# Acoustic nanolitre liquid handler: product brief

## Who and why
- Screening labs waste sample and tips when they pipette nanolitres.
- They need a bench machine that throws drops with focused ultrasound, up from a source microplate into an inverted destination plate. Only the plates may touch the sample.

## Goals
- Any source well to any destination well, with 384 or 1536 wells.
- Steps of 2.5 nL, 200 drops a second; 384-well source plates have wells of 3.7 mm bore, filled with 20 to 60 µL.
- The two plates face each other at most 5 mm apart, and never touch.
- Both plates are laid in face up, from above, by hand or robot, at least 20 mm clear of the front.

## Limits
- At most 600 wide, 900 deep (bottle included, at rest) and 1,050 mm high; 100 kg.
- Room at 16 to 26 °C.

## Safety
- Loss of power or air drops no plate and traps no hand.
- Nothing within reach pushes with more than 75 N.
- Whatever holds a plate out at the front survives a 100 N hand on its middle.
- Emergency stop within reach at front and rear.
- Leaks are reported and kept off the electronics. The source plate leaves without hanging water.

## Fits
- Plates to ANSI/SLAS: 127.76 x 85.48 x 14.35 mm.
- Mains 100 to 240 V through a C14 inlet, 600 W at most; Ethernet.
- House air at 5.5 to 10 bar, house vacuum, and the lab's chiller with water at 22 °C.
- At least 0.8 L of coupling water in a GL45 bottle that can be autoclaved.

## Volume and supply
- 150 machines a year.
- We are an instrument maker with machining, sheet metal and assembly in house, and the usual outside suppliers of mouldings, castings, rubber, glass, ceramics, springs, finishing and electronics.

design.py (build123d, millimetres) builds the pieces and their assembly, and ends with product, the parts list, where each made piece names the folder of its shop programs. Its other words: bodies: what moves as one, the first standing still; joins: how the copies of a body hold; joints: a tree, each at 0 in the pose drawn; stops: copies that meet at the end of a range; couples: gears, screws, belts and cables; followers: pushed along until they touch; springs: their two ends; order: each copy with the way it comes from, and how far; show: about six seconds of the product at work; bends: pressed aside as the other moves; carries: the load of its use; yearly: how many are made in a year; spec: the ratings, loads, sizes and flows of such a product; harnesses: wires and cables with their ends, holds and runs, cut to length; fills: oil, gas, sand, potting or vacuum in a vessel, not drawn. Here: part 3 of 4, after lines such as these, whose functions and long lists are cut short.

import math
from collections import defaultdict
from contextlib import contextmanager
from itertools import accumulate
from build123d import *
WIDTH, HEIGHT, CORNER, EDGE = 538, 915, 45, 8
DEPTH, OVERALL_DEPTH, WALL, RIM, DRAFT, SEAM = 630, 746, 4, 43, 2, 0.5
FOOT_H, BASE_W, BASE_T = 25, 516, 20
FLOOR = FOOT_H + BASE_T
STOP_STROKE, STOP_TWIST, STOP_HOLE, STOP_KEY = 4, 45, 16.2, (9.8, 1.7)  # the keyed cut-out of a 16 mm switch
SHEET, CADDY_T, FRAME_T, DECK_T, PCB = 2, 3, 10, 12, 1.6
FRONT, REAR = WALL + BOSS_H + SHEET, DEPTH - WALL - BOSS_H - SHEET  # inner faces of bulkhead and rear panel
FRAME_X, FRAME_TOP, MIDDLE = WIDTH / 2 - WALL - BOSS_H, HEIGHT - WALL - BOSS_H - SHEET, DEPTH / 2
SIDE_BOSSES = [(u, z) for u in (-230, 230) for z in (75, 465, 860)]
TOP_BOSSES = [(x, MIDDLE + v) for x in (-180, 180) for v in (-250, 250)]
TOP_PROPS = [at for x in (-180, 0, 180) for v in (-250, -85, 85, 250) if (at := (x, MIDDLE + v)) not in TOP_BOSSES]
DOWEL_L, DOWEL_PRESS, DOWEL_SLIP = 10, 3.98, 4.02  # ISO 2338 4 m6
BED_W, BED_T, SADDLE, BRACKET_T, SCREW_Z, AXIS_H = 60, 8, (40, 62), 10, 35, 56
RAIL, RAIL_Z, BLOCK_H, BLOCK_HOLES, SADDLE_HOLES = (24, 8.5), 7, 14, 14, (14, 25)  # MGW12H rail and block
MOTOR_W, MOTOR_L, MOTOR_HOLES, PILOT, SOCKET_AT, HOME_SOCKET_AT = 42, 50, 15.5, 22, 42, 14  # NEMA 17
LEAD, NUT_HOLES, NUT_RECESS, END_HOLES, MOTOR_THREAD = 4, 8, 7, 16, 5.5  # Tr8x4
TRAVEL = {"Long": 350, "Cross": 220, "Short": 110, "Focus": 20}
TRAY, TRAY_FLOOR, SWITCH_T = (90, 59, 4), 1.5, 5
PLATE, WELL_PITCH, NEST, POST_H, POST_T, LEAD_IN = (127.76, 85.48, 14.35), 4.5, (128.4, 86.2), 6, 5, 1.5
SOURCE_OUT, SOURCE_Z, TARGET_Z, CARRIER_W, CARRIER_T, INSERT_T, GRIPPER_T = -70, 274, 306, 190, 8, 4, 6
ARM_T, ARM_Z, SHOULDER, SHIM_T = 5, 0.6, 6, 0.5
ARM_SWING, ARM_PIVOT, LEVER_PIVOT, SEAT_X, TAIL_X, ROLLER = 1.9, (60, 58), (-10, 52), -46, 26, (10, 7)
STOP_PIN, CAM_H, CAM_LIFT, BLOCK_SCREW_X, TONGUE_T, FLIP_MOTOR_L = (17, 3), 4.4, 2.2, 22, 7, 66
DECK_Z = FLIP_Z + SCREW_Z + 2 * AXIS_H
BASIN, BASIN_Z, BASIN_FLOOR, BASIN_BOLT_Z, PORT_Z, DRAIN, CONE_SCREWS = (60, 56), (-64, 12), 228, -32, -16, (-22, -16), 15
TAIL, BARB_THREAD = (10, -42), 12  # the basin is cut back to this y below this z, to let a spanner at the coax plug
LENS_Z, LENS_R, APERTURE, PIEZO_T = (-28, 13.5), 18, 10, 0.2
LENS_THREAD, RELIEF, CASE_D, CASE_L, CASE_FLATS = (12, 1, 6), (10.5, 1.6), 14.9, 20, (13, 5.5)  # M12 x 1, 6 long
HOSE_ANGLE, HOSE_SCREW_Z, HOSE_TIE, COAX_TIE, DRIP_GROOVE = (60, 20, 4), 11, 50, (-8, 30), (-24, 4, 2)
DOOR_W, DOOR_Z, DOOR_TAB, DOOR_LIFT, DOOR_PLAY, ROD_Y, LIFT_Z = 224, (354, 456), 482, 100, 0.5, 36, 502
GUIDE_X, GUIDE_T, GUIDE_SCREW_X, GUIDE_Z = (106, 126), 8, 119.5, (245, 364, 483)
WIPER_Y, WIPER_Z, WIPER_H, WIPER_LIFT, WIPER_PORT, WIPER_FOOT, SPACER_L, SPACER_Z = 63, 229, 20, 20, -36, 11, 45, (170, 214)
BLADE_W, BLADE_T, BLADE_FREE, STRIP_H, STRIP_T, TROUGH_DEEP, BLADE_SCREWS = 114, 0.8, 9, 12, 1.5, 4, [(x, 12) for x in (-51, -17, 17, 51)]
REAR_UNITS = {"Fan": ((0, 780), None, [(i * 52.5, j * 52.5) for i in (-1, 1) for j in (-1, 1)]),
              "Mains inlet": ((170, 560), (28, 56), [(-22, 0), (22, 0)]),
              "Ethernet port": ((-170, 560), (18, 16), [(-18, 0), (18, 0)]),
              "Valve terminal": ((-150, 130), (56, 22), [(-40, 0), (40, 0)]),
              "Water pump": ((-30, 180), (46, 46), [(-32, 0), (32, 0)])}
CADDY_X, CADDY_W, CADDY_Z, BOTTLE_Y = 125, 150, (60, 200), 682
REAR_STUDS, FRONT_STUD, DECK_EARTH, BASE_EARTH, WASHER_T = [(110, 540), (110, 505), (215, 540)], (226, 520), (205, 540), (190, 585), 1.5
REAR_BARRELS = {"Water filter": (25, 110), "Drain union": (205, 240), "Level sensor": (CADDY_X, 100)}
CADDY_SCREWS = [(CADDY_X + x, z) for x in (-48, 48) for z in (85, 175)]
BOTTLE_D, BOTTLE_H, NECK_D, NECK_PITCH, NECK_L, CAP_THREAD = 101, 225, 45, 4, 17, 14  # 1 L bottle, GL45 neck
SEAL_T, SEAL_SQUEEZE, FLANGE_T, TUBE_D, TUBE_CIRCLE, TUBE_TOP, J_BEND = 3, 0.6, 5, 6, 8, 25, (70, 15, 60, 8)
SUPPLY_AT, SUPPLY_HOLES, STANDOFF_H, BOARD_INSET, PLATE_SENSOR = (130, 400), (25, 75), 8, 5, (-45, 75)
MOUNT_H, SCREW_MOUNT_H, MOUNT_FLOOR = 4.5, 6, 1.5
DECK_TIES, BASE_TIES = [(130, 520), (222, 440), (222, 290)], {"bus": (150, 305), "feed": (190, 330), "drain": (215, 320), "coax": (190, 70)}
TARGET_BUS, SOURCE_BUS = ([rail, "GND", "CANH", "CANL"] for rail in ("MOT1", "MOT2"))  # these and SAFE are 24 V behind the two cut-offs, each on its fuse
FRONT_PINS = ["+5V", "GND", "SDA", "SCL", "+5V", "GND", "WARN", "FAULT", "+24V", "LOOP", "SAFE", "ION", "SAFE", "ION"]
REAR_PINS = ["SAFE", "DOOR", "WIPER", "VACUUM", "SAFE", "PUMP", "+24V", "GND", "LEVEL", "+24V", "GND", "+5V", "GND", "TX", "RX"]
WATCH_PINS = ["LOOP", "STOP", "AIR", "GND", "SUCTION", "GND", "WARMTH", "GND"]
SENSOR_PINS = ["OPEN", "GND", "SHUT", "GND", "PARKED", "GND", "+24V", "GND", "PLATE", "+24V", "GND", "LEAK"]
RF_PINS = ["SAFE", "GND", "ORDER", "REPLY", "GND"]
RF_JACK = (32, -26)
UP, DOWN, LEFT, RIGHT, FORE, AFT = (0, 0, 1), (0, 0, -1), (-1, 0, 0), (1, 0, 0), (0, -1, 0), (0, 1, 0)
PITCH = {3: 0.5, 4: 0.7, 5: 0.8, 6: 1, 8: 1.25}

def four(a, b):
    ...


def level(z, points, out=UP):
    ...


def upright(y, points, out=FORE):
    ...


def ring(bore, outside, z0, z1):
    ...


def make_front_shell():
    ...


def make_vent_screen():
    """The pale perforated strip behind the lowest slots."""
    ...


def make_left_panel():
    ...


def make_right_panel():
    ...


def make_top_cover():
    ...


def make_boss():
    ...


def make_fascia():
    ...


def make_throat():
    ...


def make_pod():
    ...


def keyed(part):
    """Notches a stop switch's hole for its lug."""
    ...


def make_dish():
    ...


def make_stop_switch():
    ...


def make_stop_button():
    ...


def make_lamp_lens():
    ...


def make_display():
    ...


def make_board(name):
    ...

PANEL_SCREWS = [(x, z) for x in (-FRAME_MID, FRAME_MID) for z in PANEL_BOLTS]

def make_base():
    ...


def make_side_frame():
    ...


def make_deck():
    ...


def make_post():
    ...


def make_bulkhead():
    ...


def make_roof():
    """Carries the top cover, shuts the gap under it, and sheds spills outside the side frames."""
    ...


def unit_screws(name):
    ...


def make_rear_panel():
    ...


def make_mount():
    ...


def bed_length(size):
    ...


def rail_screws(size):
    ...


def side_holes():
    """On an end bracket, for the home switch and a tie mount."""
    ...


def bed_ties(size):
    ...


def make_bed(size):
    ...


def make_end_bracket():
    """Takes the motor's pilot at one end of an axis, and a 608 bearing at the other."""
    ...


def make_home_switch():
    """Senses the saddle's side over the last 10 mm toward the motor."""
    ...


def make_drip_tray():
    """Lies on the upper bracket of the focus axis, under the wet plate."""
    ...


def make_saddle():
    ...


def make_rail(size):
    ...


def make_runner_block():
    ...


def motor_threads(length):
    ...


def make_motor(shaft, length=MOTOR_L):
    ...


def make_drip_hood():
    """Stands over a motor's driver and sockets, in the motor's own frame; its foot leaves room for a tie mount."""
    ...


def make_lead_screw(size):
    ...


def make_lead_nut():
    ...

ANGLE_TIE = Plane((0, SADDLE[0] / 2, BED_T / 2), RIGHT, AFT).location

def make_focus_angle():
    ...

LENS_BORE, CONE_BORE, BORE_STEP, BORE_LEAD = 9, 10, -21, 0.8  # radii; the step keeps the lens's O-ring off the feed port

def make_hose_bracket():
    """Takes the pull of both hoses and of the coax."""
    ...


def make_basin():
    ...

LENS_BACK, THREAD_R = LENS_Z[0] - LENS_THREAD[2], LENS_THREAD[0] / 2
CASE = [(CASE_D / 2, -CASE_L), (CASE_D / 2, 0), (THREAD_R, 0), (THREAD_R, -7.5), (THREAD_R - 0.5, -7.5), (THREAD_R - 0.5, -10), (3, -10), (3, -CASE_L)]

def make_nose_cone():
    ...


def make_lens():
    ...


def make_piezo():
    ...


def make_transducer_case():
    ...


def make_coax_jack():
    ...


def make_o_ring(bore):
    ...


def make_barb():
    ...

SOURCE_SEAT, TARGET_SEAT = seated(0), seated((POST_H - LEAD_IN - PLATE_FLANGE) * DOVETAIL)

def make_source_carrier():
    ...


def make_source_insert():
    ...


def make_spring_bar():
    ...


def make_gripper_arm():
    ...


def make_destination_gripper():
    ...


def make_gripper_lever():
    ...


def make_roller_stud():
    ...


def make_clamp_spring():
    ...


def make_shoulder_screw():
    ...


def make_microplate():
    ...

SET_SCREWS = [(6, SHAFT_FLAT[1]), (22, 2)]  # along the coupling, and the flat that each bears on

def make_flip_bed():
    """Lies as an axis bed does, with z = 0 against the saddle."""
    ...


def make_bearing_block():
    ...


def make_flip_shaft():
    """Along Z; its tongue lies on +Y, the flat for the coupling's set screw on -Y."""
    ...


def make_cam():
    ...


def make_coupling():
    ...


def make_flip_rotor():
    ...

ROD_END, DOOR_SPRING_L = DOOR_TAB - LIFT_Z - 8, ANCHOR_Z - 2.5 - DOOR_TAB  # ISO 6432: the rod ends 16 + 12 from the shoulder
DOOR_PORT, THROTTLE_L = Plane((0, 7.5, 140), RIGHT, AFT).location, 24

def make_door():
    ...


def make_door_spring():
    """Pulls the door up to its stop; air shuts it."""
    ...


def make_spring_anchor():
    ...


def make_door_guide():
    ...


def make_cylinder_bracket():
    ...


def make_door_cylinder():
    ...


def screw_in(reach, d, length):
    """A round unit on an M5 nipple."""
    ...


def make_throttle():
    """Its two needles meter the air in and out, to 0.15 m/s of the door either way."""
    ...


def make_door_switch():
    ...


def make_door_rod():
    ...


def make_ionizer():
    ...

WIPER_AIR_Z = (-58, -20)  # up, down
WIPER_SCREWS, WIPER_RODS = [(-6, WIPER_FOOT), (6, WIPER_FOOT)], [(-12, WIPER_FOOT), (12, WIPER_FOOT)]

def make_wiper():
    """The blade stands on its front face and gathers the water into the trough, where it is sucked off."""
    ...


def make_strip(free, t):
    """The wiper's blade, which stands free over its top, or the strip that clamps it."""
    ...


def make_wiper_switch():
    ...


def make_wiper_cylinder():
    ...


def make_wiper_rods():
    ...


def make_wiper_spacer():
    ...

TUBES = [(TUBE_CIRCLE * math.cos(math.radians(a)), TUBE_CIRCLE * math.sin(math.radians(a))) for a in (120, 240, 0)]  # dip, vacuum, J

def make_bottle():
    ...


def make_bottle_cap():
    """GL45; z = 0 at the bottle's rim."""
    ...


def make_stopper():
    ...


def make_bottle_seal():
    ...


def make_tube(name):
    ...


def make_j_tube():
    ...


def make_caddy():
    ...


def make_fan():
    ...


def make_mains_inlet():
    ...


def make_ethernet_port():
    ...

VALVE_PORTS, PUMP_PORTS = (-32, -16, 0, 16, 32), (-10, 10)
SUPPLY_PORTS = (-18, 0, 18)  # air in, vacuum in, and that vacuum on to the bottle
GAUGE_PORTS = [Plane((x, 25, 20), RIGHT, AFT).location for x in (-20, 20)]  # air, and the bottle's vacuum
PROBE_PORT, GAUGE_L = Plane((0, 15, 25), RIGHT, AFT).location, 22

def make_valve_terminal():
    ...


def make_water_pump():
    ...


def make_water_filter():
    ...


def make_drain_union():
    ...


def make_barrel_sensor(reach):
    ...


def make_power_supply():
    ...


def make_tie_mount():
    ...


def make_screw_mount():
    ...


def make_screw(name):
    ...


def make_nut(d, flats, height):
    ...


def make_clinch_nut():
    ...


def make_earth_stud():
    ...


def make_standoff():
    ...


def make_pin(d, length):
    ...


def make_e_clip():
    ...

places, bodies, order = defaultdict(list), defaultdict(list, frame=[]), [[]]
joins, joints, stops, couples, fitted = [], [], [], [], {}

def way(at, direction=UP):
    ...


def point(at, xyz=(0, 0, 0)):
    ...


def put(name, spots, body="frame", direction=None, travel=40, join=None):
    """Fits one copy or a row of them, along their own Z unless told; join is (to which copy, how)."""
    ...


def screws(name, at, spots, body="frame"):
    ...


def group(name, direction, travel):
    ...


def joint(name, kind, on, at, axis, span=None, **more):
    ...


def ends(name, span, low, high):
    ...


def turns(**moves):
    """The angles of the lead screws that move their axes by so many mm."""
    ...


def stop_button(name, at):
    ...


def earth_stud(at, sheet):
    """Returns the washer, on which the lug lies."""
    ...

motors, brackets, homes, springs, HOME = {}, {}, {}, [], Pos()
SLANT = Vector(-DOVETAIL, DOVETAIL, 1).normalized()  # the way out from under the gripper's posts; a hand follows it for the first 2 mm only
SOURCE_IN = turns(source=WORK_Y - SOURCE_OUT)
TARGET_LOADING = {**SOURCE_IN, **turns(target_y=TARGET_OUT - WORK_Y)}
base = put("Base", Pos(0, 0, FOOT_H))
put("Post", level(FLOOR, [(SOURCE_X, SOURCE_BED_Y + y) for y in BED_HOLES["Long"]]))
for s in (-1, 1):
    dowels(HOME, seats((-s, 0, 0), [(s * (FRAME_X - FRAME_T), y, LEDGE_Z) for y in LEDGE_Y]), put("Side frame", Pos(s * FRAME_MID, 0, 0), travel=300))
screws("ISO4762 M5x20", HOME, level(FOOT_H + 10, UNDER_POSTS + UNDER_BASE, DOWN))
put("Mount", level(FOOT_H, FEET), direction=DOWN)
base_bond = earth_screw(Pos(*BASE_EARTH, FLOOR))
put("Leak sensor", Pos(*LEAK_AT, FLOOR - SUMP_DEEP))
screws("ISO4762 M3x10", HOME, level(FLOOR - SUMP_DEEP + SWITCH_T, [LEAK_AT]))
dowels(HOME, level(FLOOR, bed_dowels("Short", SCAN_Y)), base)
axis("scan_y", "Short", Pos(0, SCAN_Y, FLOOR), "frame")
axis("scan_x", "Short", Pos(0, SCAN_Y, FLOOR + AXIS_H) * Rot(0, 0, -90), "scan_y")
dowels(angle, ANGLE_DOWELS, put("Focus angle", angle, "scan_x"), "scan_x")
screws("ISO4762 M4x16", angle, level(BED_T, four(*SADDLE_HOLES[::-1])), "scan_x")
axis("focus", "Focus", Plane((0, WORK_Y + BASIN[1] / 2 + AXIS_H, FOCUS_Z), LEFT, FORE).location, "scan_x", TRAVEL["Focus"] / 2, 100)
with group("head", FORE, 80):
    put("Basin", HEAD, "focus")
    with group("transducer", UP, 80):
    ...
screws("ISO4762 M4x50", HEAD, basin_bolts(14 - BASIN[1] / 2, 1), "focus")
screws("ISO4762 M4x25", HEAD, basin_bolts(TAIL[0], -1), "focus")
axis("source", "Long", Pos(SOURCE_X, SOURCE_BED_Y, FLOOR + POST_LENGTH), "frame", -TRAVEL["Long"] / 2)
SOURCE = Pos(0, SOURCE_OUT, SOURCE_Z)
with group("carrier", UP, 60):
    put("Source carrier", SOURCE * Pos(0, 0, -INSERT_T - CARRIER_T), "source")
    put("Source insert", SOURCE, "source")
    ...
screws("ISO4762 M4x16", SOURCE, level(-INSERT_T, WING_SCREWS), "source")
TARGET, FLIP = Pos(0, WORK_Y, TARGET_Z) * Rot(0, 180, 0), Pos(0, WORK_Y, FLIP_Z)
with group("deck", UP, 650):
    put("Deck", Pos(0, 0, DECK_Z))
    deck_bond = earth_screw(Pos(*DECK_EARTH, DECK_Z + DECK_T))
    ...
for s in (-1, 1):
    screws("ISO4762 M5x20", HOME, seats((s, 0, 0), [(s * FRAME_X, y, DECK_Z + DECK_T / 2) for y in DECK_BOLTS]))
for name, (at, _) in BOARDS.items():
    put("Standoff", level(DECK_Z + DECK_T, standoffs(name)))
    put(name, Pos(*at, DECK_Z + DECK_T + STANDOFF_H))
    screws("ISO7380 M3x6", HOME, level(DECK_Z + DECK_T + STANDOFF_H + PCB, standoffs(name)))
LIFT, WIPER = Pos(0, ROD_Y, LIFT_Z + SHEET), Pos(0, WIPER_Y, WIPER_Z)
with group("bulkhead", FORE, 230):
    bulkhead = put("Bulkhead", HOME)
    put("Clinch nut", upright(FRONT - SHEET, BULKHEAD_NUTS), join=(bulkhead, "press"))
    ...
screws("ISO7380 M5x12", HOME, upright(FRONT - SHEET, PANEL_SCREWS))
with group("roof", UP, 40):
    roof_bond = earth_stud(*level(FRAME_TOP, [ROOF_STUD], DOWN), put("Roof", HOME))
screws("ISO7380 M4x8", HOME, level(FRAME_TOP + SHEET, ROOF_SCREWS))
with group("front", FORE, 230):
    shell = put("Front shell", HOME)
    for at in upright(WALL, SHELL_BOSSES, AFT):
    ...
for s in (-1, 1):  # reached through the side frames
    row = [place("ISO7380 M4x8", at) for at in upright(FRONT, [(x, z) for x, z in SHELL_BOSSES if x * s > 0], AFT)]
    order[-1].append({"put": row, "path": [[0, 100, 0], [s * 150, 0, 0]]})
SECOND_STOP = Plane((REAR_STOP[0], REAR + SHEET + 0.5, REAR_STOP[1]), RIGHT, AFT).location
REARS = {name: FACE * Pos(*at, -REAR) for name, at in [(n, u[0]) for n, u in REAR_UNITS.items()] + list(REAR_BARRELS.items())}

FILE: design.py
with group("rear", AFT, 100):
    panel = put("Rear panel", HOME)
    put("Clinch nut", upright(REAR, CADDY_SCREWS), join=(panel, "press"))
    put("Clinch nut", level(FRAME_TOP - SHEET, TOP_BOSSES[1::2], DOWN), join=(panel, "press"))
    earth, supply_bond, rear_bond = (earth_stud(at, panel) for at in upright(REAR, REAR_STUDS))
    for name in REAR_UNITS:
        put(name, REARS[name], travel=60)
        screws("TAPPING 4.8x13" if name == "Fan" else "ISO7380 M4x8", HOME, upright(REAR + SHEET, unit_screws(name), AFT))
    for name in REAR_BARRELS:
        put(name, REARS[name])
        put("Nut M12", REARS[name] * Pos(0, 0, -SHEET) * Rot(180, 0, 0))
    for name, at in zip(("Air switch", "Vacuum switch"), GAUGE_PORTS):  # without air no axis runs, and without vacuum no pump
        put(name, REARS["Valve terminal"] * at, travel=12)
    put("Water probe", REARS["Water filter"] * PROBE_PORT, travel=20)
    stop_button("rear stop", SECOND_STOP)
    put("Caddy", HOME, direction=AFT)
    screws("ISO7380 M4x8", HOME, upright(REAR + SHEET + CADDY_T, CADDY_SCREWS, AFT))
screws("ISO7380 M5x12", HOME, upright(REAR + SHEET, PANEL_SCREWS, AFT))

# Wiring and hoses

def tie(on, seat, d=5, screwed=False):
    """Fits a tie mount on a copy as soon as that is in place, for a bundle of diameter d along the seat's X."""
    (steps, before), body = fitted[on], next(body for body, held in bodies.items() if on in held)
    order.append([])
    mount = put("Screw mount" if screwed else "Tie mount", seat, body, travel=12, join=(on, "glue"))
    if screwed:  # the screw takes the pull, and the adhesive keeps the mount from turning
        screws("ISO7380 M3x6", seat, [Pos(0, 0, MOUNT_FLOOR)], body)
    after = steps.index(before) + 1
    steps[after:after] = order.pop()
    return {"tie": mount, "at": point(seat, (0, 0, (SCREW_MOUNT_H if screwed else MOUNT_H) + d / 2)), "along": way(seat, RIGHT)}


def where(copy):
    name, number = copy.rsplit("-", 1)
    return places[name][int(number) - 1]


def stuck(on, at, out, along, d=5):
    return tie(on, Plane(at, along, out).location, d)


def bolted(on, seat, d=5):
    """For what flexes or hangs; the seat is in the copy's own frame."""
    return tie(on, where(on) * seat, d, True)


def base_clamp(name, along, d=5):
    return bolted(base, Plane((*BASE_TIES[name], BASE_T), along, UP).location, d)


def motor_clamp(name, x, y, length=MOTOR_L):
    return bolted(motors[name], Plane((x * MOTOR_HOLES, y * MOTOR_HOLES, -length), RIGHT, DOWN).location)


def head_clamp(at, d, under=False):
    return bolted("Hose bracket-1", Plane((*at, HOSE_ANGLE[2] * under), AFT, UP if under else DOWN).location, d)


def on_deck(x, y, along, d=5):
    return stuck("Deck-1", (x, y, DECK_Z + DECK_T), UP, along, d)


def on_base(x, y, along, d=5):
    return stuck(base, (x, y, FLOOR), UP, along, d)


def on_rear(x, z, along, d=5):
    return stuck("Rear panel-1", (x, REAR, z), FORE, along, d)


def on_bulkhead(x, z, along, d=5):
    return stuck("Bulkhead-1", (x, FRONT, z), AFT, along, d)


def end(on, by, xyz, out=UP, **more):
    """A plug, terminal or fitting; its place and its way out are in the copy's own frame."""
    at = where(on)
    return {"on": on, "by": by, "at": point(at, xyz), "out": way(at, out), "row": way(at, AFT if out in (LEFT, RIGHT) else RIGHT), **more}


def lug(washer, out):
    ring_end = end(washer, "ring M4", (0, 0, WASHER_T))
    return {**ring_end, "row": ring_end["out"], "out": out}


def header(ref, board="Controller board", **more):
    return {"board": board + "-1", "ref": ref, **more}


def harness(name, terminals, runs, cover=None, **conductors):
    """Runs list terminals, holds, free lengths and the points that the fitter leads them by."""
    keys = {id(hold): hold for run in runs for hold in run if isinstance(hold, dict)}
    names = {key: f"h{k}" for k, key in enumerate(keys, 1)}
    runs = [{"via": [names.get(id(item), item) for item in run], **({"cover": cover} if cover else {})} for run in runs]
    harnesses.append({"name": name, "after": order[0][-1]["put"][-1], "ends": terminals, "holds": {names[key]: hold for key, hold in keys.items()}, "runs": runs, **conductors})


def cores(nets, source, first, to, gauge, amps):
    return [[net, f"{source}.{first + k}", f"{to}.{k + 1}", f"{gauge} {COLOURS.get(net, 'white')}", amps if net in COLOURS else 0.1] for k, net in enumerate(nets)]


def leads(nets, source, amps, **counts):
    """Shares a plug's pins out, in turn, among the jacketed leads of several units."""
    return [{"kind": f"{count}x0.14 PUR cable", "d": 2.8, "from": source, "to": to, "cores": [[net, str(first + k), str(k), COLOURS.get(net, "white"), amps] for k, net in enumerate(nets[first:first + count], 1)]}
            for (to, count), first in zip(counts.items(), accumulate(counts.values(), initial=0))]


def port(motor, side):
    return end(motors[motor], "JST XH 4", (side[0] * (MOTOR_W / 2 + 2), 0, -SOCKET_AT), side)


def bus(motor, side, source, amps, *run):
    """One link of the motors' daisy chain."""
    nets = TARGET_BUS if motor in ("target_y", "target_x", "flip") else SOURCE_BUS
    harness(f"Bus to {motor}", {"a": source, "b": port(motor, side)}, [["a", *run, "b"]], "braid", wires=cores(nets, "a", 1, "b", "AWG22 silicone", amps))


def line(name, kind, d, a, b, *run):
    harness(name, {"a": a, "b": b}, [["a", *run, "b"]], cables=[{"kind": kind, "d": d, "from": "a", "to": "b"}])


COLOURS = {"SAFE": "orange", "MOT1": "orange", "MOT2": "orange", "+24V": "red", "VIN": "red", "+5V": "violet", "GND": "black", "L": "brown", "N": "blue"}
WATER, BOTTLE_HOSE, AIR = ("PU hose 6x4", 6), ("PU hose 8x5", 8), ("PU hose 4x2.5", 4)
harnesses, inlet, supply, valves = [], "Mains inlet-1", "Power supply-1", "Valve terminal-1"

harness("Mains", {"in": end(inlet, "spade 6.3", (0, 0, 32), pitch=12), "pe": end(inlet, "spade 6.3", (0, -18, 32)), "psu": end(supply, "ferrule", (30, 107.5, 18), AFT, pitch=9.5),
                  "stud": lug(earth, RIGHT), "bond": lug(supply_bond, RIGHT)},
        [["in", 100, fork := on_rear(165, 505, DOWN), 105, "psu"], ["pe", 90, "stud"], ["bond", 55, fork]], "sleeve",
        wires=[*cores(["L", "N"], "in", 1, "psu", "0.75 mm2", 3), *(["PE", *pair, "0.75 mm2 green-yellow"] for pair in (("pe.1", "stud.1"), ("bond.1", "psu.3")))])
harness("Bonding", {"rear": lug(rear_bond, DOWN), "deck": lug(deck_bond, AFT), "front": lug(front_bond, DOWN), "base": lug(base_bond, RIGHT), "roof": lug(roof_bond, AFT)},
        [["rear", 50, fork := {"at": (218, 590, 490), "along": DOWN}, 70, "deck"], [fork, 125, on_rear(228, 380, DOWN, 3), 232, on_rear(228, 150, DOWN, 3), 135, "base"],
         [fork, 125, on_deck(228, 500, FORE, 3), 222, on_deck(228, 280, FORE, 3), 192, on_deck(228, 90, FORE, 3), 95, "front"],
         [fork, 130, on_rear(228, 610, UP, 3), 182, on_rear(228, 790, UP, 3), 160, "roof"]],
        wires=[["PE", "rear.1", f"{to}.1", "0.75 mm2 green-yellow"] for to in ("deck", "front", "base", "roof")])
harness("24 V", {"psu": end(supply, "ferrule", (-35, 107.5, 18), AFT, pitch=9.5), "ctl": header("J1")},
        [["psu", 80, on_deck(30, 535, LEFT), 150, "ctl"]], "twisted", wires=cores(["VIN", "GND"], "psu", 1, "ctl", "AWG18", 6))
harness("RF control", {"ctl": header("J6"), "rf": header("J1", "RF board")},
        [["ctl", 90, on_deck(-30, 290, FORE), 105, on_deck(40, 230, RIGHT), 90, "rf"]], "braid", wires=cores(RF_PINS, "ctl", 1, "rf", "AWG24", 0.2))
line("Transducer", "RG178 coax", 1.8, end("RF board-1", "SMA", (*RF_JACK, PCB + 8.1)), end("Coax jack-1", "SMA", (0, 0, -10), DOWN),
     95, on_deck(205, 80, FORE, 2), 115, on_bulkhead(190, 400, DOWN, 2), 245, on_bulkhead(190, 160, DOWN, 2), 135, base_clamp("coax", AFT, 2), 340, (185, 170, 110), (130, 192, 185),
     head_clamp(COAX_TIE, 2, True), 115, (25, 196, 135))

under_deck = [bolted("Deck-1", Plane((*at, 0), along, DOWN).location) for at, along in zip(DECK_TIES, (RIGHT, FORE, FORE))]
cross_clamps, scan_clamps = ([bolted(bed, at) for at in bed_ties(bed.split()[0])] for bed in ("Cross bed-1", "Short bed-2"))
bus("target_y", RIGHT, header("J2"), 1.9, 120, on_deck(-60, 535, AFT), 130, (-60, 575, 450))
bus("target_x", RIGHT, port("target_y", LEFT), 1.3, 115, under_deck[0], 140, under_deck[1], 153, under_deck[2], 345, (218, 215, 400), motor_clamp("target_x", 1, 1), 42)
bus("flip", LEFT, port("target_x", LEFT), 0.7, 105, stuck("Cross bed-1", (130, 375, DECK_Z - AXIS_H), UP, AFT), 53, cross_clamps[1], 77,
    cross_clamps[0], 305, (-95, 448, 363), motor_clamp("flip", -1, -1, FLIP_MOTOR_L), 52)
bus("source", RIGHT, header("J3", keyed="housing colour"), 2.5, 115, on_deck(-90, 535, AFT), 150, on_rear(-70, 380, DOWN), 195, (-70, 580, 275))
bus("scan_y", LEFT, port("source", LEFT), 1.9, 130, stuck("Post-2", (-150, 455, 150), AFT, DOWN), 165)
bus("scan_x", RIGHT, port("scan_y", RIGHT), 1.3, 90, on_base(70, 400, FORE), 190, (105, 275, 52), base_clamp("bus", AFT), 225, (152, 385, 100), motor_clamp("scan_x", 1, 1), 42)
bus("focus", LEFT, port("scan_x", LEFT), 0.7, 125, scan_clamps[0], 71, scan_clamps[1], 200, (-105, 350, 133), bolted("Focus angle-1", ANGLE_TIE), 170, (45, 320, 180), (38, 270, 200),
    bolted(brackets["focus"], side_holes()[1]), 55)
for name, switch in homes.items():
    harness(f"Home of {name}", {"a": end(switch, "lead", (-10, 0, SWITCH_T)), "b": end(motors[name], "JST PH 3", (MOTOR_W / 2 + 2, 0, -HOME_SOCKET_AT), RIGHT)},
            [["a", 50, "b"]], cables=leads(["+24V", "GND", "HOME"], "a", 0.02, b=3))

harness("Front loom", {"ctl": header("J4"), "lcd": end("Display-1", "JST XH 4", (0, 0, -10), DOWN), "lamps": header("J1", "Lamp board"), "stop": end("Stop switch-1", "spade 2.8", (0, 0, -38), DOWN, pitch=8),
                       **{f"ion{k}": end(f"Ionizer bar-{k}", "lead", (GUIDE_X[0], 14, 0), RIGHT) for k in (1, 2)}},
        [["ctl", 95, on_deck(-120, 280, FORE, 8), 155, on_deck(-20, 190, RIGHT, 8), 145, on_deck(65, 100, FORE, 8), 105, root := on_bulkhead(105, 515, RIGHT, 8), 55, top := on_bulkhead(132, 555, UP), 105, "lamps"],
         [top, 65, "lcd"], [root, 95, "stop"], [root, 120, low := on_bulkhead(140, 420, DOWN), 80, "ion2"], [low, 130, on_bulkhead(160, 300, DOWN), 90, "ion1"]],
        cables=leads(FRONT_PINS, "ctl", 0.2, lcd=4, lamps=4, stop=2, ion1=2, ion2=2))
harness("Sensor loom", {"ctl": header("J7"), "open": end("Door switch-1", "lead", (0, 13.5, 0), AFT), "shut": end("Door switch-2", "lead", (0, 13.5, 0), AFT), "plate": end("Plate sensor-1", "lead", (0, 0, 30)),
                        "wiper": end("Wiper switch-1", "lead", (19.5, WIPER_FOOT, -62), DOWN), "leak": end("Leak sensor-1", "lead", (-8, 0, SWITCH_T))},
        [["ctl", 95, on_deck(-180, 300, FORE, 8), 195, root := on_deck(-180, 110, FORE, 8), 100, door := on_deck(-100, 80, RIGHT, 6), 100, "plate"], [door, 135, "shut"], [door, 220, "open"],
         [root, 140, on_bulkhead(-190, 410, DOWN), 232, on_bulkhead(-190, 180, DOWN), 175, low := on_bulkhead(-60, 100, RIGHT), 135, "wiper"], [low, 115, "leak"]],
        cables=leads(SENSOR_PINS, "ctl", 0.05, open=2, shut=2, wiper=2, plate=3, leak=3))
harness("Rear loom", {"ctl": header("J5"), "valves": end(valves, "JST XH 4", (46, 0, 25), RIGHT), "pump": end("Water pump-1", "solder", (0, 0, 55), pitch=20), "level": end("Level sensor-1", "lead", (0, 0, 30)),
                      "fan": end("Fan-1", "lead", (-45, -60, 12), FORE), "lan": end("Ethernet port-1", "JST XH 4", (23, 0, 25), RIGHT),
                      "watch": header("J8"), "stop": end("Stop switch-2", "spade 2.8", (0, 0, -38), DOWN, pitch=8),
                      **{name: end(piece + "-1", "lead", (0, 0, GAUGE_L)) for name, piece in (("air", "Air switch"), ("vacuum", "Vacuum switch"), ("probe", "Water probe"))}},
        [["ctl", 75, fork := {"at": (-148, 490, 490), "along": AFT}, 50, on_deck(-140, 535, AFT, 10), 50, root := {"at": (-125, 580, 480), "along": AFT}, 90, on_rear(-110, 400, DOWN, 8), 180, low := on_rear(-85, 230, DOWN, 8), 120, "valves"], [low, 130, "pump"],
         [low, 185, foot := on_rear(-40, 75, RIGHT), 115, on_rear(70, 65, RIGHT), 90, "level"], [root, 65, top := on_rear(-100, 530, UP), 65, "lan"], [top, 145, high := on_rear(-60, 660, UP), 65, "fan"],
         ["watch", 115, fork], [high, 150, "stop"], [low, 115, "air"], [low, 80, "vacuum"], [foot, 155, "probe"]],
        cables=leads(REAR_PINS, "ctl", 0.3, valves=4, pump=2, level=3, fan=2, lan=4) + leads(WATCH_PINS, "watch", 0.05, stop=2, air=2, vacuum=2, probe=2))

door_port, down_port, up_port, wiper_port, drain_port = (end(valves, "fitting", (x, 0, 48)) for x in VALVE_PORTS)
feed, drain, suction = (end(f"Hose barb-{k}", "fitting", (0, 0, 13)) for k in (1, 2, 3))
line("Door air", *AIR, door_port, end("Throttle-1", "fitting", (0, 0, THROTTLE_L)),
     230, (-205, 530, 170), on_rear(-215, 300, UP, 4), 270, (-215, 590, 465), on_deck(-215, 510, FORE, 4), 295, on_deck(-215, 220, FORE, 4), 175, on_deck(-90, 130, RIGHT, 4), 255, (-10, 130, 560))
wiper_up, wiper_down = (end("Wiper cylinder-1", "fitting", (-33, WIPER_FOOT, z), LEFT) for z in WIPER_AIR_Z)
line("Wiper down", *AIR, down_port, wiper_down, 235, (-92, 470, 65), on_base(-94, 390, FORE, 4), 252, on_base(-102, 140, FORE, 4), 225)
line("Wiper up", *AIR, up_port, wiper_up, 225, (-80, 470, 60), on_base(-78, 390, FORE, 4), 252, on_base(-88, 140, FORE, 4), 180)
line("Wiper vacuum", *WATER, wiper_port, suction, 220, (-64, 470, 58), on_base(-60, 390, FORE, 6), 252, on_base(-74, 140, FORE, 6), 225)
line("Wiper drain", *WATER, drain_port, end("Drain union-1", "fitting", (-20, 0, 10), LEFT), 300, (-85, 505, 165), (-40, 545, 240), on_rear(40, 255, RIGHT, 6), 152)
line("Water feed", *WATER, end("Water filter-1", "fitting", (0, 0, 64)), feed, 235, on_base(190, 430, FORE, 6), 102, base_clamp("feed", FORE, 6), 370, (200, 220, 120), (145, 200, 205), head_clamp((0, HOSE_TIE), 6), 37)
line("Water drain", *WATER, end("Drain union-1", "fitting", (0, 0, 27)), drain, 260, on_base(215, 450, FORE, 6), 132, base_clamp("drain", FORE, 6), 385, (215, 205, 120), (155, 184, 205), head_clamp((DRAIN[1], HOSE_TIE), 6), 37)
line("Chiller bridge", *BOTTLE_HOSE, end("Water pump-1", "fitting", (PUMP_PORTS[0], 10, -40), DOWN), end("Water filter-1", "fitting", (0, 0, -24), DOWN), 180)

# Bottle
MOUTH = Pos(CADDY_X, BOTTLE_Y, CADDY_Z[0] + CADDY_T + BOTTLE_H)
PLUG = MOUTH * Pos(0, 0, SEAL_T - SEAL_SQUEEZE)
put("Bottle", MOUTH * Pos(0, 0, -BOTTLE_H), "bottle", travel=150)
with group("stopper", UP, 230):
    with group("tubes", UP, 20):
        stopper = put("Stopper", PLUG, "bottle")
        for name, at in zip(("Dip tube", "Vacuum tube", "J tube"), level(TUBE_TOP, TUBES)):
            put(name, PLUG * at, "bottle", DOWN, 50, (stopper, "braze"))  # nickel filler
    put("Bottle seal", MOUTH, "bottle", DOWN, 240)
put("Bottle cap", MOUTH, "cap", travel=60)
dip, vent, back = (end(name + "-1", "fitting", (0, 0, 0)) for name in ("Dip tube", "Vacuum tube", "J tube"))
line("Bottle to pump", *BOTTLE_HOSE, dip, end("Water pump-1", "fitting", (PUMP_PORTS[1], 10, -40), DOWN), 540, (60, 690, 390), (-10, 700, 260))
line("Bottle vacuum", *BOTTLE_HOSE, vent, end(valves, "fitting", (SUPPLY_PORTS[2], 0, -18), DOWN), 640, (30, 660, 400), (-110, 690, 220))
line("Bottle return", *BOTTLE_HOSE, back, end("Drain union-1", "fitting", (0, 0, -24), DOWN), 460, (180, 690, 420), (220, 700, 290))

# Side panels, top cover and source plate
for name, s in (("Left panel", -1), ("Right panel", 1)):
    at = Pos(s * WIDTH / 2, MIDDLE, 0) * Rot(0, 0, 90 * s)
    with group(name, (s, 0, 0), 70):
        put("Boss", [at * b for b in upright(WALL, SIDE_BOSSES, AFT)], join=(put(name, at), "glue"))
    screws("ISO10642 M4x25", at, upright(0, SIDE_BOSSES))
with group("top", UP, 40):
    put("Boss", level(HEIGHT - WALL, TOP_BOSSES + TOP_PROPS, DOWN), join=(put("Top cover", Pos(0, 0, HEIGHT - WALL)), "glue"))
screws("ISO10642 M4x25", HOME, level(HEIGHT, TOP_BOSSES))
put("Source plate", SOURCE * Pos(SOURCE_SEAT), "source plate")

# What is moved by air, springs and hands; until the door's switch says shut, the drivers limit each axis to 50 N
LEVER_SWING = math.degrees(CAM_LIFT / (TAIL_X - LEVER_PIVOT[0] - ROLLER[1] / 2 - 0.5))
CAP_TURNS, BOTTLE_LIFT = 360 * CAP_THREAD / NECK_PITCH, CADDY_Z[1] - CADDY_Z[0] + 5
joint("flip", "hinge", "target_x", point(FLIP), AFT, [0, 180], after=TARGET_LOADING, holds_by=[flip_motor, flip_rotor])
ends("flip", [0, 180], *[["Stop pin-1", housing]] * 2)
joint("arm", "hinge", "source", point(SOURCE, (*ARM_PIVOT, 0)), UP, [0, ARM_SWING])  # on an empty nest it swings 1 degree on, to a rear post
joint("lever", "hinge", "flip", point(TARGET, (*LEVER_PIVOT, 0)), UP, [0, LEVER_SWING])  # on an empty nest it swings 2 degrees back, to a rear post
joint("roller", "hinge", "lever", point(ROLL, (0, 0, 1 + ROLLER[1] / 2)), way(ROLL))
joint("door", "slide", "frame", point(LIFT), DOWN, [0, DOOR_LIFT], after=SOURCE_IN, holds_by="load")  # springs open it, air shuts it
ends("door", [0, DOOR_LIFT], *[["Door rod-1", "Door cylinder-1"]] * 2)
joint("wiper", "slide", "frame", point(WIPER), UP, [0, WIPER_LIFT], after=turns(source=WIPER_Y - SOURCE_OUT), holds_by="load")
ends("wiper", [0, WIPER_LIFT], *[["Wiper rods-1", "Wiper cylinder-1"]] * 2)
joint("source plate", "slide", "source", point(SOURCE), UP, [0, 20], comes_out=True)
joint("target plate", "slide", "flip", point(TARGET), way(TARGET, SLANT), [0, 60], comes_out=True, after={**TARGET_LOADING, "flip": 180}, holds_by="hand")  # inverted, the lever clamps it
joint("bottle", "slide", "frame", point(MOUTH), UP, [0, BOTTLE_LIFT], comes_out=True)
joint("cap", "screw", "bottle", point(MOUTH), UP, [0, CAP_TURNS], pitch=NECK_PITCH, comes_out=True)
stops += [{"joint": name, "at": 0, "between": pair} for name, pair in (
    ("source plate", ["Source plate-1", "Source insert-1"]), ("target plate", ["Destination plate-1", gripper]), ("bottle", ["Bottle-1", "Caddy-1"]), ("cap", ["Bottle cap-1", stopper]))]

SCREWS = [name for name in places if name.startswith(("ISO", "TAPPING"))]


def copies(name, shape=None):
    shape = shape or make_screw(name)
    return [at * shape for at in places[name]]


if __name__ == "__main__":
    microplate = make_microplate()
    assembly = Compound(children=[
        *copies("Front shell", make_front_shell()),  # Front shell
        *copies("Vent screen", make_vent_screen()),  # Vent screen
        *copies("Left panel", make_left_panel()),  # Left panel
        *copies("Right panel", make_right_panel()),  # Right panel
        *copies("Top cover", make_top_cover()),  # Top cover
        *copies("Boss", make_boss()),  # Boss
        *copies("Fascia", make_fascia()),  # Fascia
        *copies("Throat", make_throat()),  # Throat
        *copies("Pod", make_pod()),  # Pod
        *copies("Dish", make_dish()),  # Dish
        *copies("Stop switch", make_stop_switch()),  # Stop switch
        *copies("Stop button", make_stop_button()),  # Stop button
        *copies("Legend ring", keyed(ring(STOP_HOLE, 45, 0, 0.5))),  # Legend ring
        *copies("Power lens", make_lamp_lens()),  # Power lens
        *copies("Lamp lens", make_lamp_lens()),  # Lamp lens
        *copies("Display", make_display()),  # Display
        *copies("Lamp board", make_board("Lamp board")),  # Lamp board
        *copies("Controller board", make_board("Controller board")),  # Controller board
        *copies("RF board", make_board("RF board")),  # RF board
        *copies("Base", make_base()),  # Base
        *copies("Mount", make_mount()),  # Mount
        *copies("Side frame", make_side_frame()),  # Side frame
        *copies("Deck", make_deck()),  # Deck
        *copies("Post", make_post()),  # Post
        *copies("Bulkhead", make_bulkhead()),  # Bulkhead
        *copies("Rear panel", make_rear_panel()),  # Rear panel
        *copies("Roof", make_roof()),  # Roof
        *copies("Long bed", make_bed("Long")),  # Long bed
        *copies("Long rail", make_rail("Long")),  # Long rail
        *copies("Long lead screw", make_lead_screw("Long")),  # Long lead screw
        *copies("Cross bed", make_bed("Cross")),  # Cross bed
        *copies("Cross rail", make_rail("Cross")),  # Cross rail
        *copies("Cross lead screw", make_lead_screw("Cross")),  # Cross lead screw
        *copies("Short bed", make_bed("Short")),  # Short bed
        *copies("Short rail", make_rail("Short")),  # Short rail
        *copies("Short lead screw", make_lead_screw("Short")),  # Short lead screw
        *copies("Focus bed", make_bed("Focus")),  # Focus bed
        *copies("Focus rail", make_rail("Focus")),  # Focus rail
        *copies("Focus lead screw", make_lead_screw("Focus")),  # Focus lead screw
        *copies("End bracket", make_end_bracket()),  # End bracket
        *copies("Saddle", make_saddle()),  # Saddle
        *copies("Home switch", make_home_switch()),  # Home switch
        *copies("Drip tray", make_drip_tray()),  # Drip tray
        *copies("Drip hood", make_drip_hood()),  # Drip hood
        *copies("Runner block", make_runner_block()),  # Runner block
        *copies("Lead nut", make_lead_nut()),  # Lead nut
        *copies("Axis motor", make_motor(8)),  # Axis motor
        *copies("Bearing 608 outer", ring(12.6, 22, 0, 7)),  # Bearing 608 outer
        *copies("Bearing 608 inner", ring(8, 12.5, 0, 7)),  # Bearing 608 inner
        *copies("Focus angle", make_focus_angle()),  # Focus angle
        *copies("Basin", make_basin()),  # Basin
        *copies("Hose bracket", make_hose_bracket()),  # Hose bracket
        *copies("Nose cone", make_nose_cone()),  # Nose cone
        *copies("Lens", make_lens()),  # Lens
        *copies("Piezo disc", make_piezo()),  # Piezo disc
        *copies("Transducer case", make_transducer_case()),  # Transducer case
        *copies("Coax jack", make_coax_jack()),  # Coax jack
        *copies("Lens O-ring", make_o_ring(LENS_BORE)),  # Lens O-ring
        *copies("Cone O-ring", make_o_ring(CONE_BORE)),  # Cone O-ring
        *copies("Hose barb", make_barb()),  # Hose barb
        *copies("Source carrier", make_source_carrier()),  # Source carrier
        *copies("Source insert", make_source_insert()),  # Source insert
        *copies("Spring bar", make_spring_bar()),  # Spring bar
        *copies("Gripper arm", make_gripper_arm()),  # Gripper arm
        *copies("Destination gripper", make_destination_gripper()),  # Destination gripper
        *copies("Gripper lever", make_gripper_lever()),  # Gripper lever
        *copies("Roller stud", make_roller_stud()),  # Roller stud
        *copies("Roller", ring(5.05, ROLLER[0], 1, 1 + ROLLER[1])),  # Roller
        *copies("Clamp spring", make_clamp_spring()),  # Clamp spring
        *copies("Shoulder screw", make_shoulder_screw()),  # Shoulder screw
        *copies("Shim", ring(4.05, 8, 0, SHIM_T)),  # Shim
        *copies("Source plate", microplate),  # Source plate
        *copies("Destination plate", microplate),  # Destination plate
        *copies("Flip bed", make_flip_bed()),  # Flip bed
        *copies("Bearing block", make_bearing_block()),  # Bearing block
        *copies("Flip shaft", make_flip_shaft()),  # Flip shaft
        *copies("Cam", make_cam()),  # Cam
        *copies("Stop pin", make_pin(3, 18)),  # Stop pin
        *copies("E-clip", make_e_clip()),  # E-clip
        *copies("Coupling", make_coupling()),  # Coupling
        *copies("Flip motor", make_motor(5, FLIP_MOTOR_L)),  # Flip motor
        *copies("Flip rotor", make_flip_rotor()),  # Flip rotor
        *copies("Bearing 6900 outer", ring(14, 22, 0, 6)),  # Bearing 6900 outer
        *copies("Bearing 6900 inner", ring(10, 13.9, 0, 6)),  # Bearing 6900 inner
        *copies("Door", make_door()),  # Door
        *copies("Door guide", make_door_guide()),  # Door guide
        *copies("Cylinder bracket", make_cylinder_bracket()),  # Cylinder bracket
        *copies("Door cylinder", make_door_cylinder()),  # Door cylinder
        *copies("Door spring", make_door_spring()),  # Door spring
        *copies("Spring anchor", make_spring_anchor()),  # Spring anchor
        *copies("Door rod", make_door_rod()),  # Door rod
        *copies("Throttle", make_throttle()),  # Throttle
        *copies("Door switch", make_door_switch()),  # Door switch
        *copies("Ionizer bar", make_ionizer()),  # Ionizer bar
        *copies("Wiper", make_wiper()),  # Wiper
        *copies("Wiper blade", make_strip(BLADE_FREE, BLADE_T)),  # Wiper blade
        *copies("Blade strip", make_strip(0, STRIP_T)),  # Blade strip
        *copies("Wiper switch", make_wiper_switch()),  # Wiper switch
        *copies("Wiper cylinder", make_wiper_cylinder()),  # Wiper cylinder
        *copies("Wiper rods", make_wiper_rods()),  # Wiper rods
        *copies("Wiper spacer", make_wiper_spacer()),  # Wiper spacer
        *copies("Bottle", make_bottle()),  # Bottle
        *copies("Bottle cap", make_bottle_cap()),  # Bottle cap
        *copies("Stopper", make_stopper()),  # Stopper
        *copies("Bottle seal", make_bottle_seal()),  # Bottle seal
        *copies("Dip tube", make_tube("Dip tube")),  # Dip tube
        *copies("Vacuum tube", make_tube("Vacuum tube")),  # Vacuum tube
        *copies("J tube", make_j_tube()),  # J tube
        *copies("Caddy", make_caddy()),  # Caddy
        *copies("Fan", make_fan()),  # Fan
        *copies("Mains inlet", make_mains_inlet()),  # Mains inlet
        *copies("Ethernet port", make_ethernet_port()),  # Ethernet port
        *copies("Valve terminal", make_valve_terminal()),  # Valve terminal
        *copies("Water pump", make_water_pump()),  # Water pump
        *copies("Water filter", make_water_filter()),  # Water filter
        *copies("Drain union", make_drain_union()),  # Drain union

        *copies("Level sensor", make_barrel_sensor(BOTTLE_Y - BOTTLE_D / 2 - REAR - 1.5)),  # Level sensor
        *copies("Plate sensor", make_barrel_sensor(20)),  # Plate sensor
        *copies("Leak sensor", ring(3.2, 24, 0, SWITCH_T)),  # Leak sensor
        *copies("Air switch", screw_in(4, 12, GAUGE_L)),  # Air switch
        *copies("Vacuum switch", screw_in(4, 12, GAUGE_L)),  # Vacuum switch
        *copies("Water probe", screw_in(13, 8, GAUGE_L)),  # Water probe
        *copies("Power supply", make_power_supply()),  # Power supply
        *copies("Standoff", make_standoff()),  # Standoff
        *copies("Earth stud", make_earth_stud()),  # Earth stud
        *copies("Lock washer", ring(4.3, 8, 0, WASHER_T)),  # Lock washer
        *copies("Tie mount", make_tie_mount()),  # Tie mount
        *copies("Screw mount", make_screw_mount()),  # Screw mount
        *copies("Dowel", make_pin(4, DOWEL_L)),  # Dowel
        *copies("Clinch nut", make_clinch_nut()),  # Clinch nut
        *copies("Insert", ring(4, 5, -8, 0)),  # Insert
        *copies("Nut M4", make_nut(4, 7, 3.2)),  # Nut M4
        *copies("Nut M12", make_nut(12, 18, 6)),  # Nut M12
        *copies("Nut M16", make_nut(16, 24, 8)),  # Nut M16
        *copies("ISO10642 M4x25"),  # ISO10642 M4x25
        *copies("ISO4026 M4x8"),  # ISO4026 M4x8
        *copies("ISO4026 M6x5"),  # ISO4026 M6x5
        *copies("ISO4762 M3x10"),  # ISO4762 M3x10
        *copies("ISO4762 M3x20"),  # ISO4762 M3x20
        *copies("ISO4762 M3x30"),  # ISO4762 M3x30
        *copies("ISO4762 M4x10"),  # ISO4762 M4x10
        *copies("ISO4762 M4x12"),  # ISO4762 M4x12
        *copies("ISO4762 M4x16"),  # ISO4762 M4x16
        *copies("ISO4762 M4x25"),  # ISO4762 M4x25
        *copies("ISO4762 M4x50"),  # ISO4762 M4x50
        *copies("ISO4762 M4x65"),  # ISO4762 M4x65
        *copies("ISO4762 M5x20"),  # ISO4762 M5x20
        *copies("ISO7380 M3x10"),  # ISO7380 M3x10
        *copies("ISO7380 M3x6"),  # ISO7380 M3x6
        *copies("ISO7380 M4x10"),  # ISO7380 M4x10
        *copies("ISO7380 M4x20"),  # ISO7380 M4x20
        *copies("ISO7380 M4x8"),  # ISO7380 M4x8
        *copies("ISO7380 M5x12"),  # ISO7380 M5x12
        *copies("TAPPING 2.9x9.5"),  # TAPPING 2.9x9.5
        *copies("TAPPING 4.8x13"),  # TAPPING 4.8x13
    ])

ALLOY, STEEL, ACETAL, SHELL = "aluminium 6061-T6", "steel DC01", "acetal (POM)", "ABS V0"
WHITE, BLACK, BRIGHT, POWDER = "#f0f0f0 plastic", "black anodised", "aluminium", "black paint"
MADE = {"Front shell": (SHELL, WHITE), "Left panel": (SHELL, WHITE), "Right panel": (SHELL, WHITE), "Top cover": (SHELL, WHITE), "Boss": (SHELL, WHITE),
        "Vent screen": (SHELL, WHITE), "Pod": (SHELL, WHITE), "Fascia": (SHELL, "#00b2e6 plastic"), "Throat": (SHELL, "black plastic"), "Dish": (ALLOY, BRIGHT),
        "Base": (ALLOY, "#d8d8d8 paint"), "Bottle": ("borosilicate glass 3.3", "clear"), "Bottle cap": ("PP", "blue plastic"),
        "Bottle seal": ("silicone", "red rubber"), "Wiper blade": ("silicone", "grey rubber"), "Lens": ("titanium grade 5", "titanium"), "Piezo disc": ("ceramic PZT", "silver"),
        "Transducer case": ("brass C360", "brass"), "Cam": ("brass C360", "blackened brass"),
        "Basin": (ACETAL, "#303030 plastic"), "Nose cone": (ACETAL, "grey plastic"), "Wiper": (ACETAL, WHITE), "Door guide": (ACETAL, "black plastic"),
        **{name: (STEEL, POWDER) for name in ("Bulkhead", "Rear panel", "Roof", "Door", "Cylinder bracket", "Caddy", "Drip hood")},
        **{name: (ALLOY, BRIGHT) for name in ("Source carrier", "Source insert", "Spring bar", "Destination gripper", "Deck")},
        **{name: (ALLOY, BLACK) for name in (*(f"{size} bed" for size in TRAVEL), "Flip bed", "End bracket", "Saddle", "Bearing block", "Focus angle", "Post", "Side frame", "Wiper spacer", "Drip tray", "Hose bracket")},
        **{name: ("stainless steel 304", "stainless steel") for name in ("Gripper arm", "Gripper lever", "Flip shaft", "Blade strip", "Clamp spring", "Door spring")},
        **{name: ("stainless steel 316", "stainless steel") for name in ("Stopper", "Dip tube", "Vacuum tube", "J tube")},
        **{name: ("FR4", "green") for name in ("Controller board", "RF board", "Lamp board")}}


def bought(names, what, finish=None, material=None, grams=None, **more):
    given = {"bought": what, "finish": finish, "material": material, "grams": grams, **more}
    return {name: {k: v for k, v in given.items() if v} for name in names.split(", ")}


def thread(male, d, pitch, z0, z1):
    return [{"male": male, "d": d, "pitch": pitch, "from": [0, 0, z0], "to": [0, 0, z1]}]


def tapped(d, depth, spots):
    return [{"male": False, "d": d, "pitch": PITCH[d], "from": point(at), "to": point(at, (0, 0, -depth))} for at in spots]


AXIS_MOTOR = "NEMA 17 closed-loop stepper motor 24 V 15 W 0.28 Nm with CAN driver, home input and Tr8x4 lead screw"
FLIP_MOTOR = "NEMA 17 closed-loop stepper motor 24 V 15 W 0.5 Nm with CAN driver, D shaft"
GUIDE, STOPPING = "MGW12H linear guide, rail tapped from below", "emergency stop switch 16 mm 24 V 3 A, push to latch, twist to release"
DOOR_AIR, WIPER_AIR = "air cylinder ISO 6432 10 x 100 with piston magnet and end bumpers, rod side vented", "twin-rod air cylinder 6 x 20, double acting, with piston magnet and throttled push-in ports"
FOLLOWER = "cam follower 10 x 7, stud M3, greased"
pieces = {name: {"folder": name.lower().replace(" ", "_"), "material": material, "finish": finish} for name, (material, finish) in MADE.items()}
pieces["Bottle"]["threads"] = thread(True, NECK_D, NECK_PITCH, BOTTLE_H - NECK_L, BOTTLE_H)
pieces["Bottle cap"]["threads"] = thread(False, NECK_D, NECK_PITCH, -CAP_THREAD, 0)
pieces["Lens"]["threads"] = thread(True, *LENS_THREAD[:2], LENS_BACK, LENS_Z[0] - RELIEF[1])
pieces["Transducer case"]["threads"] = thread(False, *LENS_THREAD[:2], 0, CASE[3][1])
for lot in (
        *(bought(name, name, "stainless steel", "stainless steel 304") for name in SCREWS),
        bought("Axis motor", AXIS_MOTOR, "black paint", grams=320),
        *(bought(f"{size} lead screw", AXIS_MOTOR, "stainless steel", "stainless steel 304", threads=thread(True, 8, 2, BRACKET_T, BRACKET_T + bed_length(size))) for size in TRAVEL),
        bought("Lead nut", "flanged lead screw nut Tr8x4", "black plastic", ACETAL, threads=thread(False, 8, 2, -10, 3.5)),
        bought("Long rail, Cross rail, Short rail, Focus rail, Runner block", GUIDE, "steel", "stainless steel 420"),
        bought("Flip motor", FLIP_MOTOR, "black paint", grams=430), bought("Flip rotor", FLIP_MOTOR, "steel"),
        bought("Coupling", "flexible shaft coupling 10 x 5 with set screws", BRIGHT, ALLOY),
        bought("Bearing 608 outer, Bearing 608 inner", "BEARING 608"), bought("Bearing 6900 outer, Bearing 6900 inner", "BEARING 6900"),
        bought("E-clip", "DIN6799 8"), bought("Dowel", "ISO2338 4x10", "stainless steel", "stainless steel 304"), bought("Stop pin", "hardened dowel pin 3 x 18", "steel", "bearing steel 100Cr6"), bought("Clinch nut", "CLINCH M4"), bought("Insert", "INSERT M4x8"),
        bought("Nut M4", "ISO4032 M4"), bought("Nut M12", "ISO4035 M12x1.25"), bought("Nut M16", "ISO4035 M16x1"),
        bought("Shoulder screw", "shoulder screw 4 x 6, M3", "stainless steel", "stainless steel 304", threads=thread(True, 3, 0.5, 0, -4)),
        bought("Shim", "shim washer 4 x 8 x 0.5", "stainless steel", "stainless steel 304"),
        bought("Standoff", "hex standoff M3 x 8, male-female", "brass", "brass C360", threads=thread(True, 3, 0.5, 0, -6) + thread(False, 3, 0.5, 2, STANDOFF_H)),
        bought("Mount", "rubber machine mount 48 x 25, M8", "black rubber", "rubber NR", threads=thread(True, 8, 1.25, 0, 16)),
        bought("Tie mount", "self-adhesive cable tie mount 13 x 13", WHITE, "PA6"),
        bought("Screw mount", "self-adhesive cable tie mount 13 x 8 with M3 screw hole", WHITE, "PA6"),
        bought("Roller stud", FOLLOWER, "steel", "bearing steel 100Cr6", threads=thread(True, 3, 0.5, 0, -6)), bought("Roller", FOLLOWER, "steel", "bearing steel 100Cr6"),
        bought("Home switch", "flat inductive switch 24 V 0.2 W, factor 1, range 3 mm", "black plastic", grams=8),
        bought("Door switch", "reed switch 24 V with band clip for a 10 mm cylinder", "black plastic", grams=6), bought("Wiper switch", "reed switch 24 V, slot clip", "black plastic", grams=1),
        bought("Plate sensor", "laser height sensor M12 24 V 0.5 W, class 1, range 200 mm, NPN open collector", "stainless steel", grams=30, threads=thread(True, 12, 1.25, 0, -20)),
        bought("Leak sensor", "optical leak sensor 24 V 0.3 W, NPN open collector", "black plastic", grams=10),
        *(bought(name, what, "stainless steel", grams=15, threads=thread(True, 5, 0.8, 0, -4)) for name, what in (
            ("Air switch", "pressure switch M5 24 V, set to 4 bar"), ("Vacuum switch", "vacuum switch M5 24 V, set to -0.5 bar"),
            ("Water probe", "NTC temperature probe 10k, M5, with sealing face"), ("Throttle", "dual speed controller M5, push-in 4 mm"))),
        bought("Lens O-ring", "ORING 15x2", "black rubber", "rubber EPDM"), bought("Cone O-ring", "ORING 17x2", "black rubber", "rubber EPDM"),
        bought("Hose barb", "hose barb M6 x 12 with sealing face, for 4 mm bore", "stainless steel", "stainless steel 316", threads=thread(True, 6, 1, 0, -BARB_THREAD)),
        bought("Coax jack", "SMA jack with sprung centre pin, M6", "gold", "brass C360", threads=thread(True, 6, 1, 0, 6)),
        bought("Door cylinder", DOOR_AIR, "stainless steel", grams=70, threads=thread(True, 12, 1.25, 0, -12) + tapped(5, 5, [DOOR_PORT])),
        bought("Door rod", DOOR_AIR, "stainless steel", threads=thread(True, 4, 0.7, ROD_END, ROD_END + 12)),
        bought("Spring anchor", "tension spring post M4", "stainless steel", "stainless steel 304", threads=thread(True, 4, 0.7, 0, -5)),
        bought("Earth stud", "STUD M4x12"), bought("Lock washer", "serrated lock washer M4", "steel", "spring steel"),
        bought("Wiper cylinder, Wiper rods", WIPER_AIR, BRIGHT, ALLOY),
        bought("Ionizer bar", "shockless ionizer bar 24 V 3 W", "dark grey plastic", grams=120),
        bought("Stop switch", STOPPING, "black plastic", grams=15, threads=thread(True, 16, 1, 0, -12)), bought("Stop button", STOPPING, "#d01010 plastic", grams=5),
        bought("Legend ring", "emergency stop legend ring 45 x 16", "#e8b400 plastic", "PC"),
        bought("Power lens", "light pipe 5 mm, green", "#a8e020 plastic", "PC"), bought("Lamp lens", "light pipe 5 mm, smoked", "#606060 plastic", "PC"),
        bought("Display", "LCD module 20 x 4, I2C, 5 V 0.3 W", "#2030f0 plastic", grams=70),
        bought("Power supply", "enclosed power supply 100-240 V to 24 V 350 W", BRIGHT, grams=760),
        bought("Fan", "fan 120 mm 24 V 4 W", "black plastic", grams=160),
        bought("Mains inlet", "C14 mains inlet 250 V 10 A with switch, filter and 5 A fuse", "black plastic", grams=90),
        bought("Ethernet port", "serial to Ethernet module with RJ45, 5 V 1 W", "steel", grams=30),
        bought("Valve terminal", "valve terminal 24 V 3 W with 4.5 bar regulator: 3/2 and 5/2 air valves and a 2/2 water valve", "dark grey plastic", grams=280),
        bought("Water pump", "peristaltic pump 24 V 6 W with outlet coupling for the chiller", "black plastic", grams=210),
        bought("Water filter", "in-line water filter with panel coupling for the chiller", WHITE, "PP", threads=thread(True, 12, 1.25, 0, -12) + tapped(5, 5, [PROBE_PORT])),
        bought("Drain union", "bulkhead hose tee", WHITE, "PP", threads=thread(True, 12, 1.25, 0, -12)),
        bought("Level sensor", "capacitive level sensor M12 24 V 0.3 W, NPN open collector", "black plastic", grams=25, threads=thread(True, 12, 1.25, 0, -18)),
        bought("Source plate, Destination plate", "384-well microplate, SBS", "#f6f6f4 plastic", "PP", 55, prop=True)):
    pieces.update(lot)
for name, d, depth, spots in (  # the tapped holes of bought units
        ("Axis motor", 3, MOTOR_THREAD, motor_threads(MOTOR_L)), ("Flip motor", 3, MOTOR_THREAD, motor_threads(FLIP_MOTOR_L)), ("Valve terminal", 5, 5, GAUGE_PORTS),
        ("Runner block", 3, 3.8, level(BLOCK_H, four(BLOCK_HOLES, BLOCK_HOLES))), ("Wiper rods", 3, 6, level(0, WIPER_SCREWS)), ("Power supply", 4, 5, level(0, four(*SUPPLY_HOLES), DOWN)),
        *((f"{size} rail", 4, RAIL[1], level(0, rail_screws(size), DOWN)) for size in TRAVEL), *((name, 4, 8, level(0, u[2], DOWN)) for name, u in REAR_UNITS.items() if name != "Fan")):
    pieces[name].setdefault("threads", []).extend(tapped(d, depth, spots))
pieces["Coupling"]["threads"] = [{"male": False, "d": 4, "pitch": PITCH[4], "from": [0, -12.5, z], "to": [0, -flat - 0.5, z]} for z, flat in SET_SCREWS]


def act(name, moved, span, grip, at, hold, by, curve):
    return {"act": name, "joint": moved, "from": span[0], "to": span[1], "grip": grip, "at": at, "hold": hold, "by": by, "curve": curve, "source": "worked"}


PLATE_N, BOTTLE_N, PLATE_SIDE, SEAL_TURN = 0.55, 15, (0, 2 - PLATE[1] / 2, 10), 360 * SEAL_SQUEEZE / NECK_PITCH
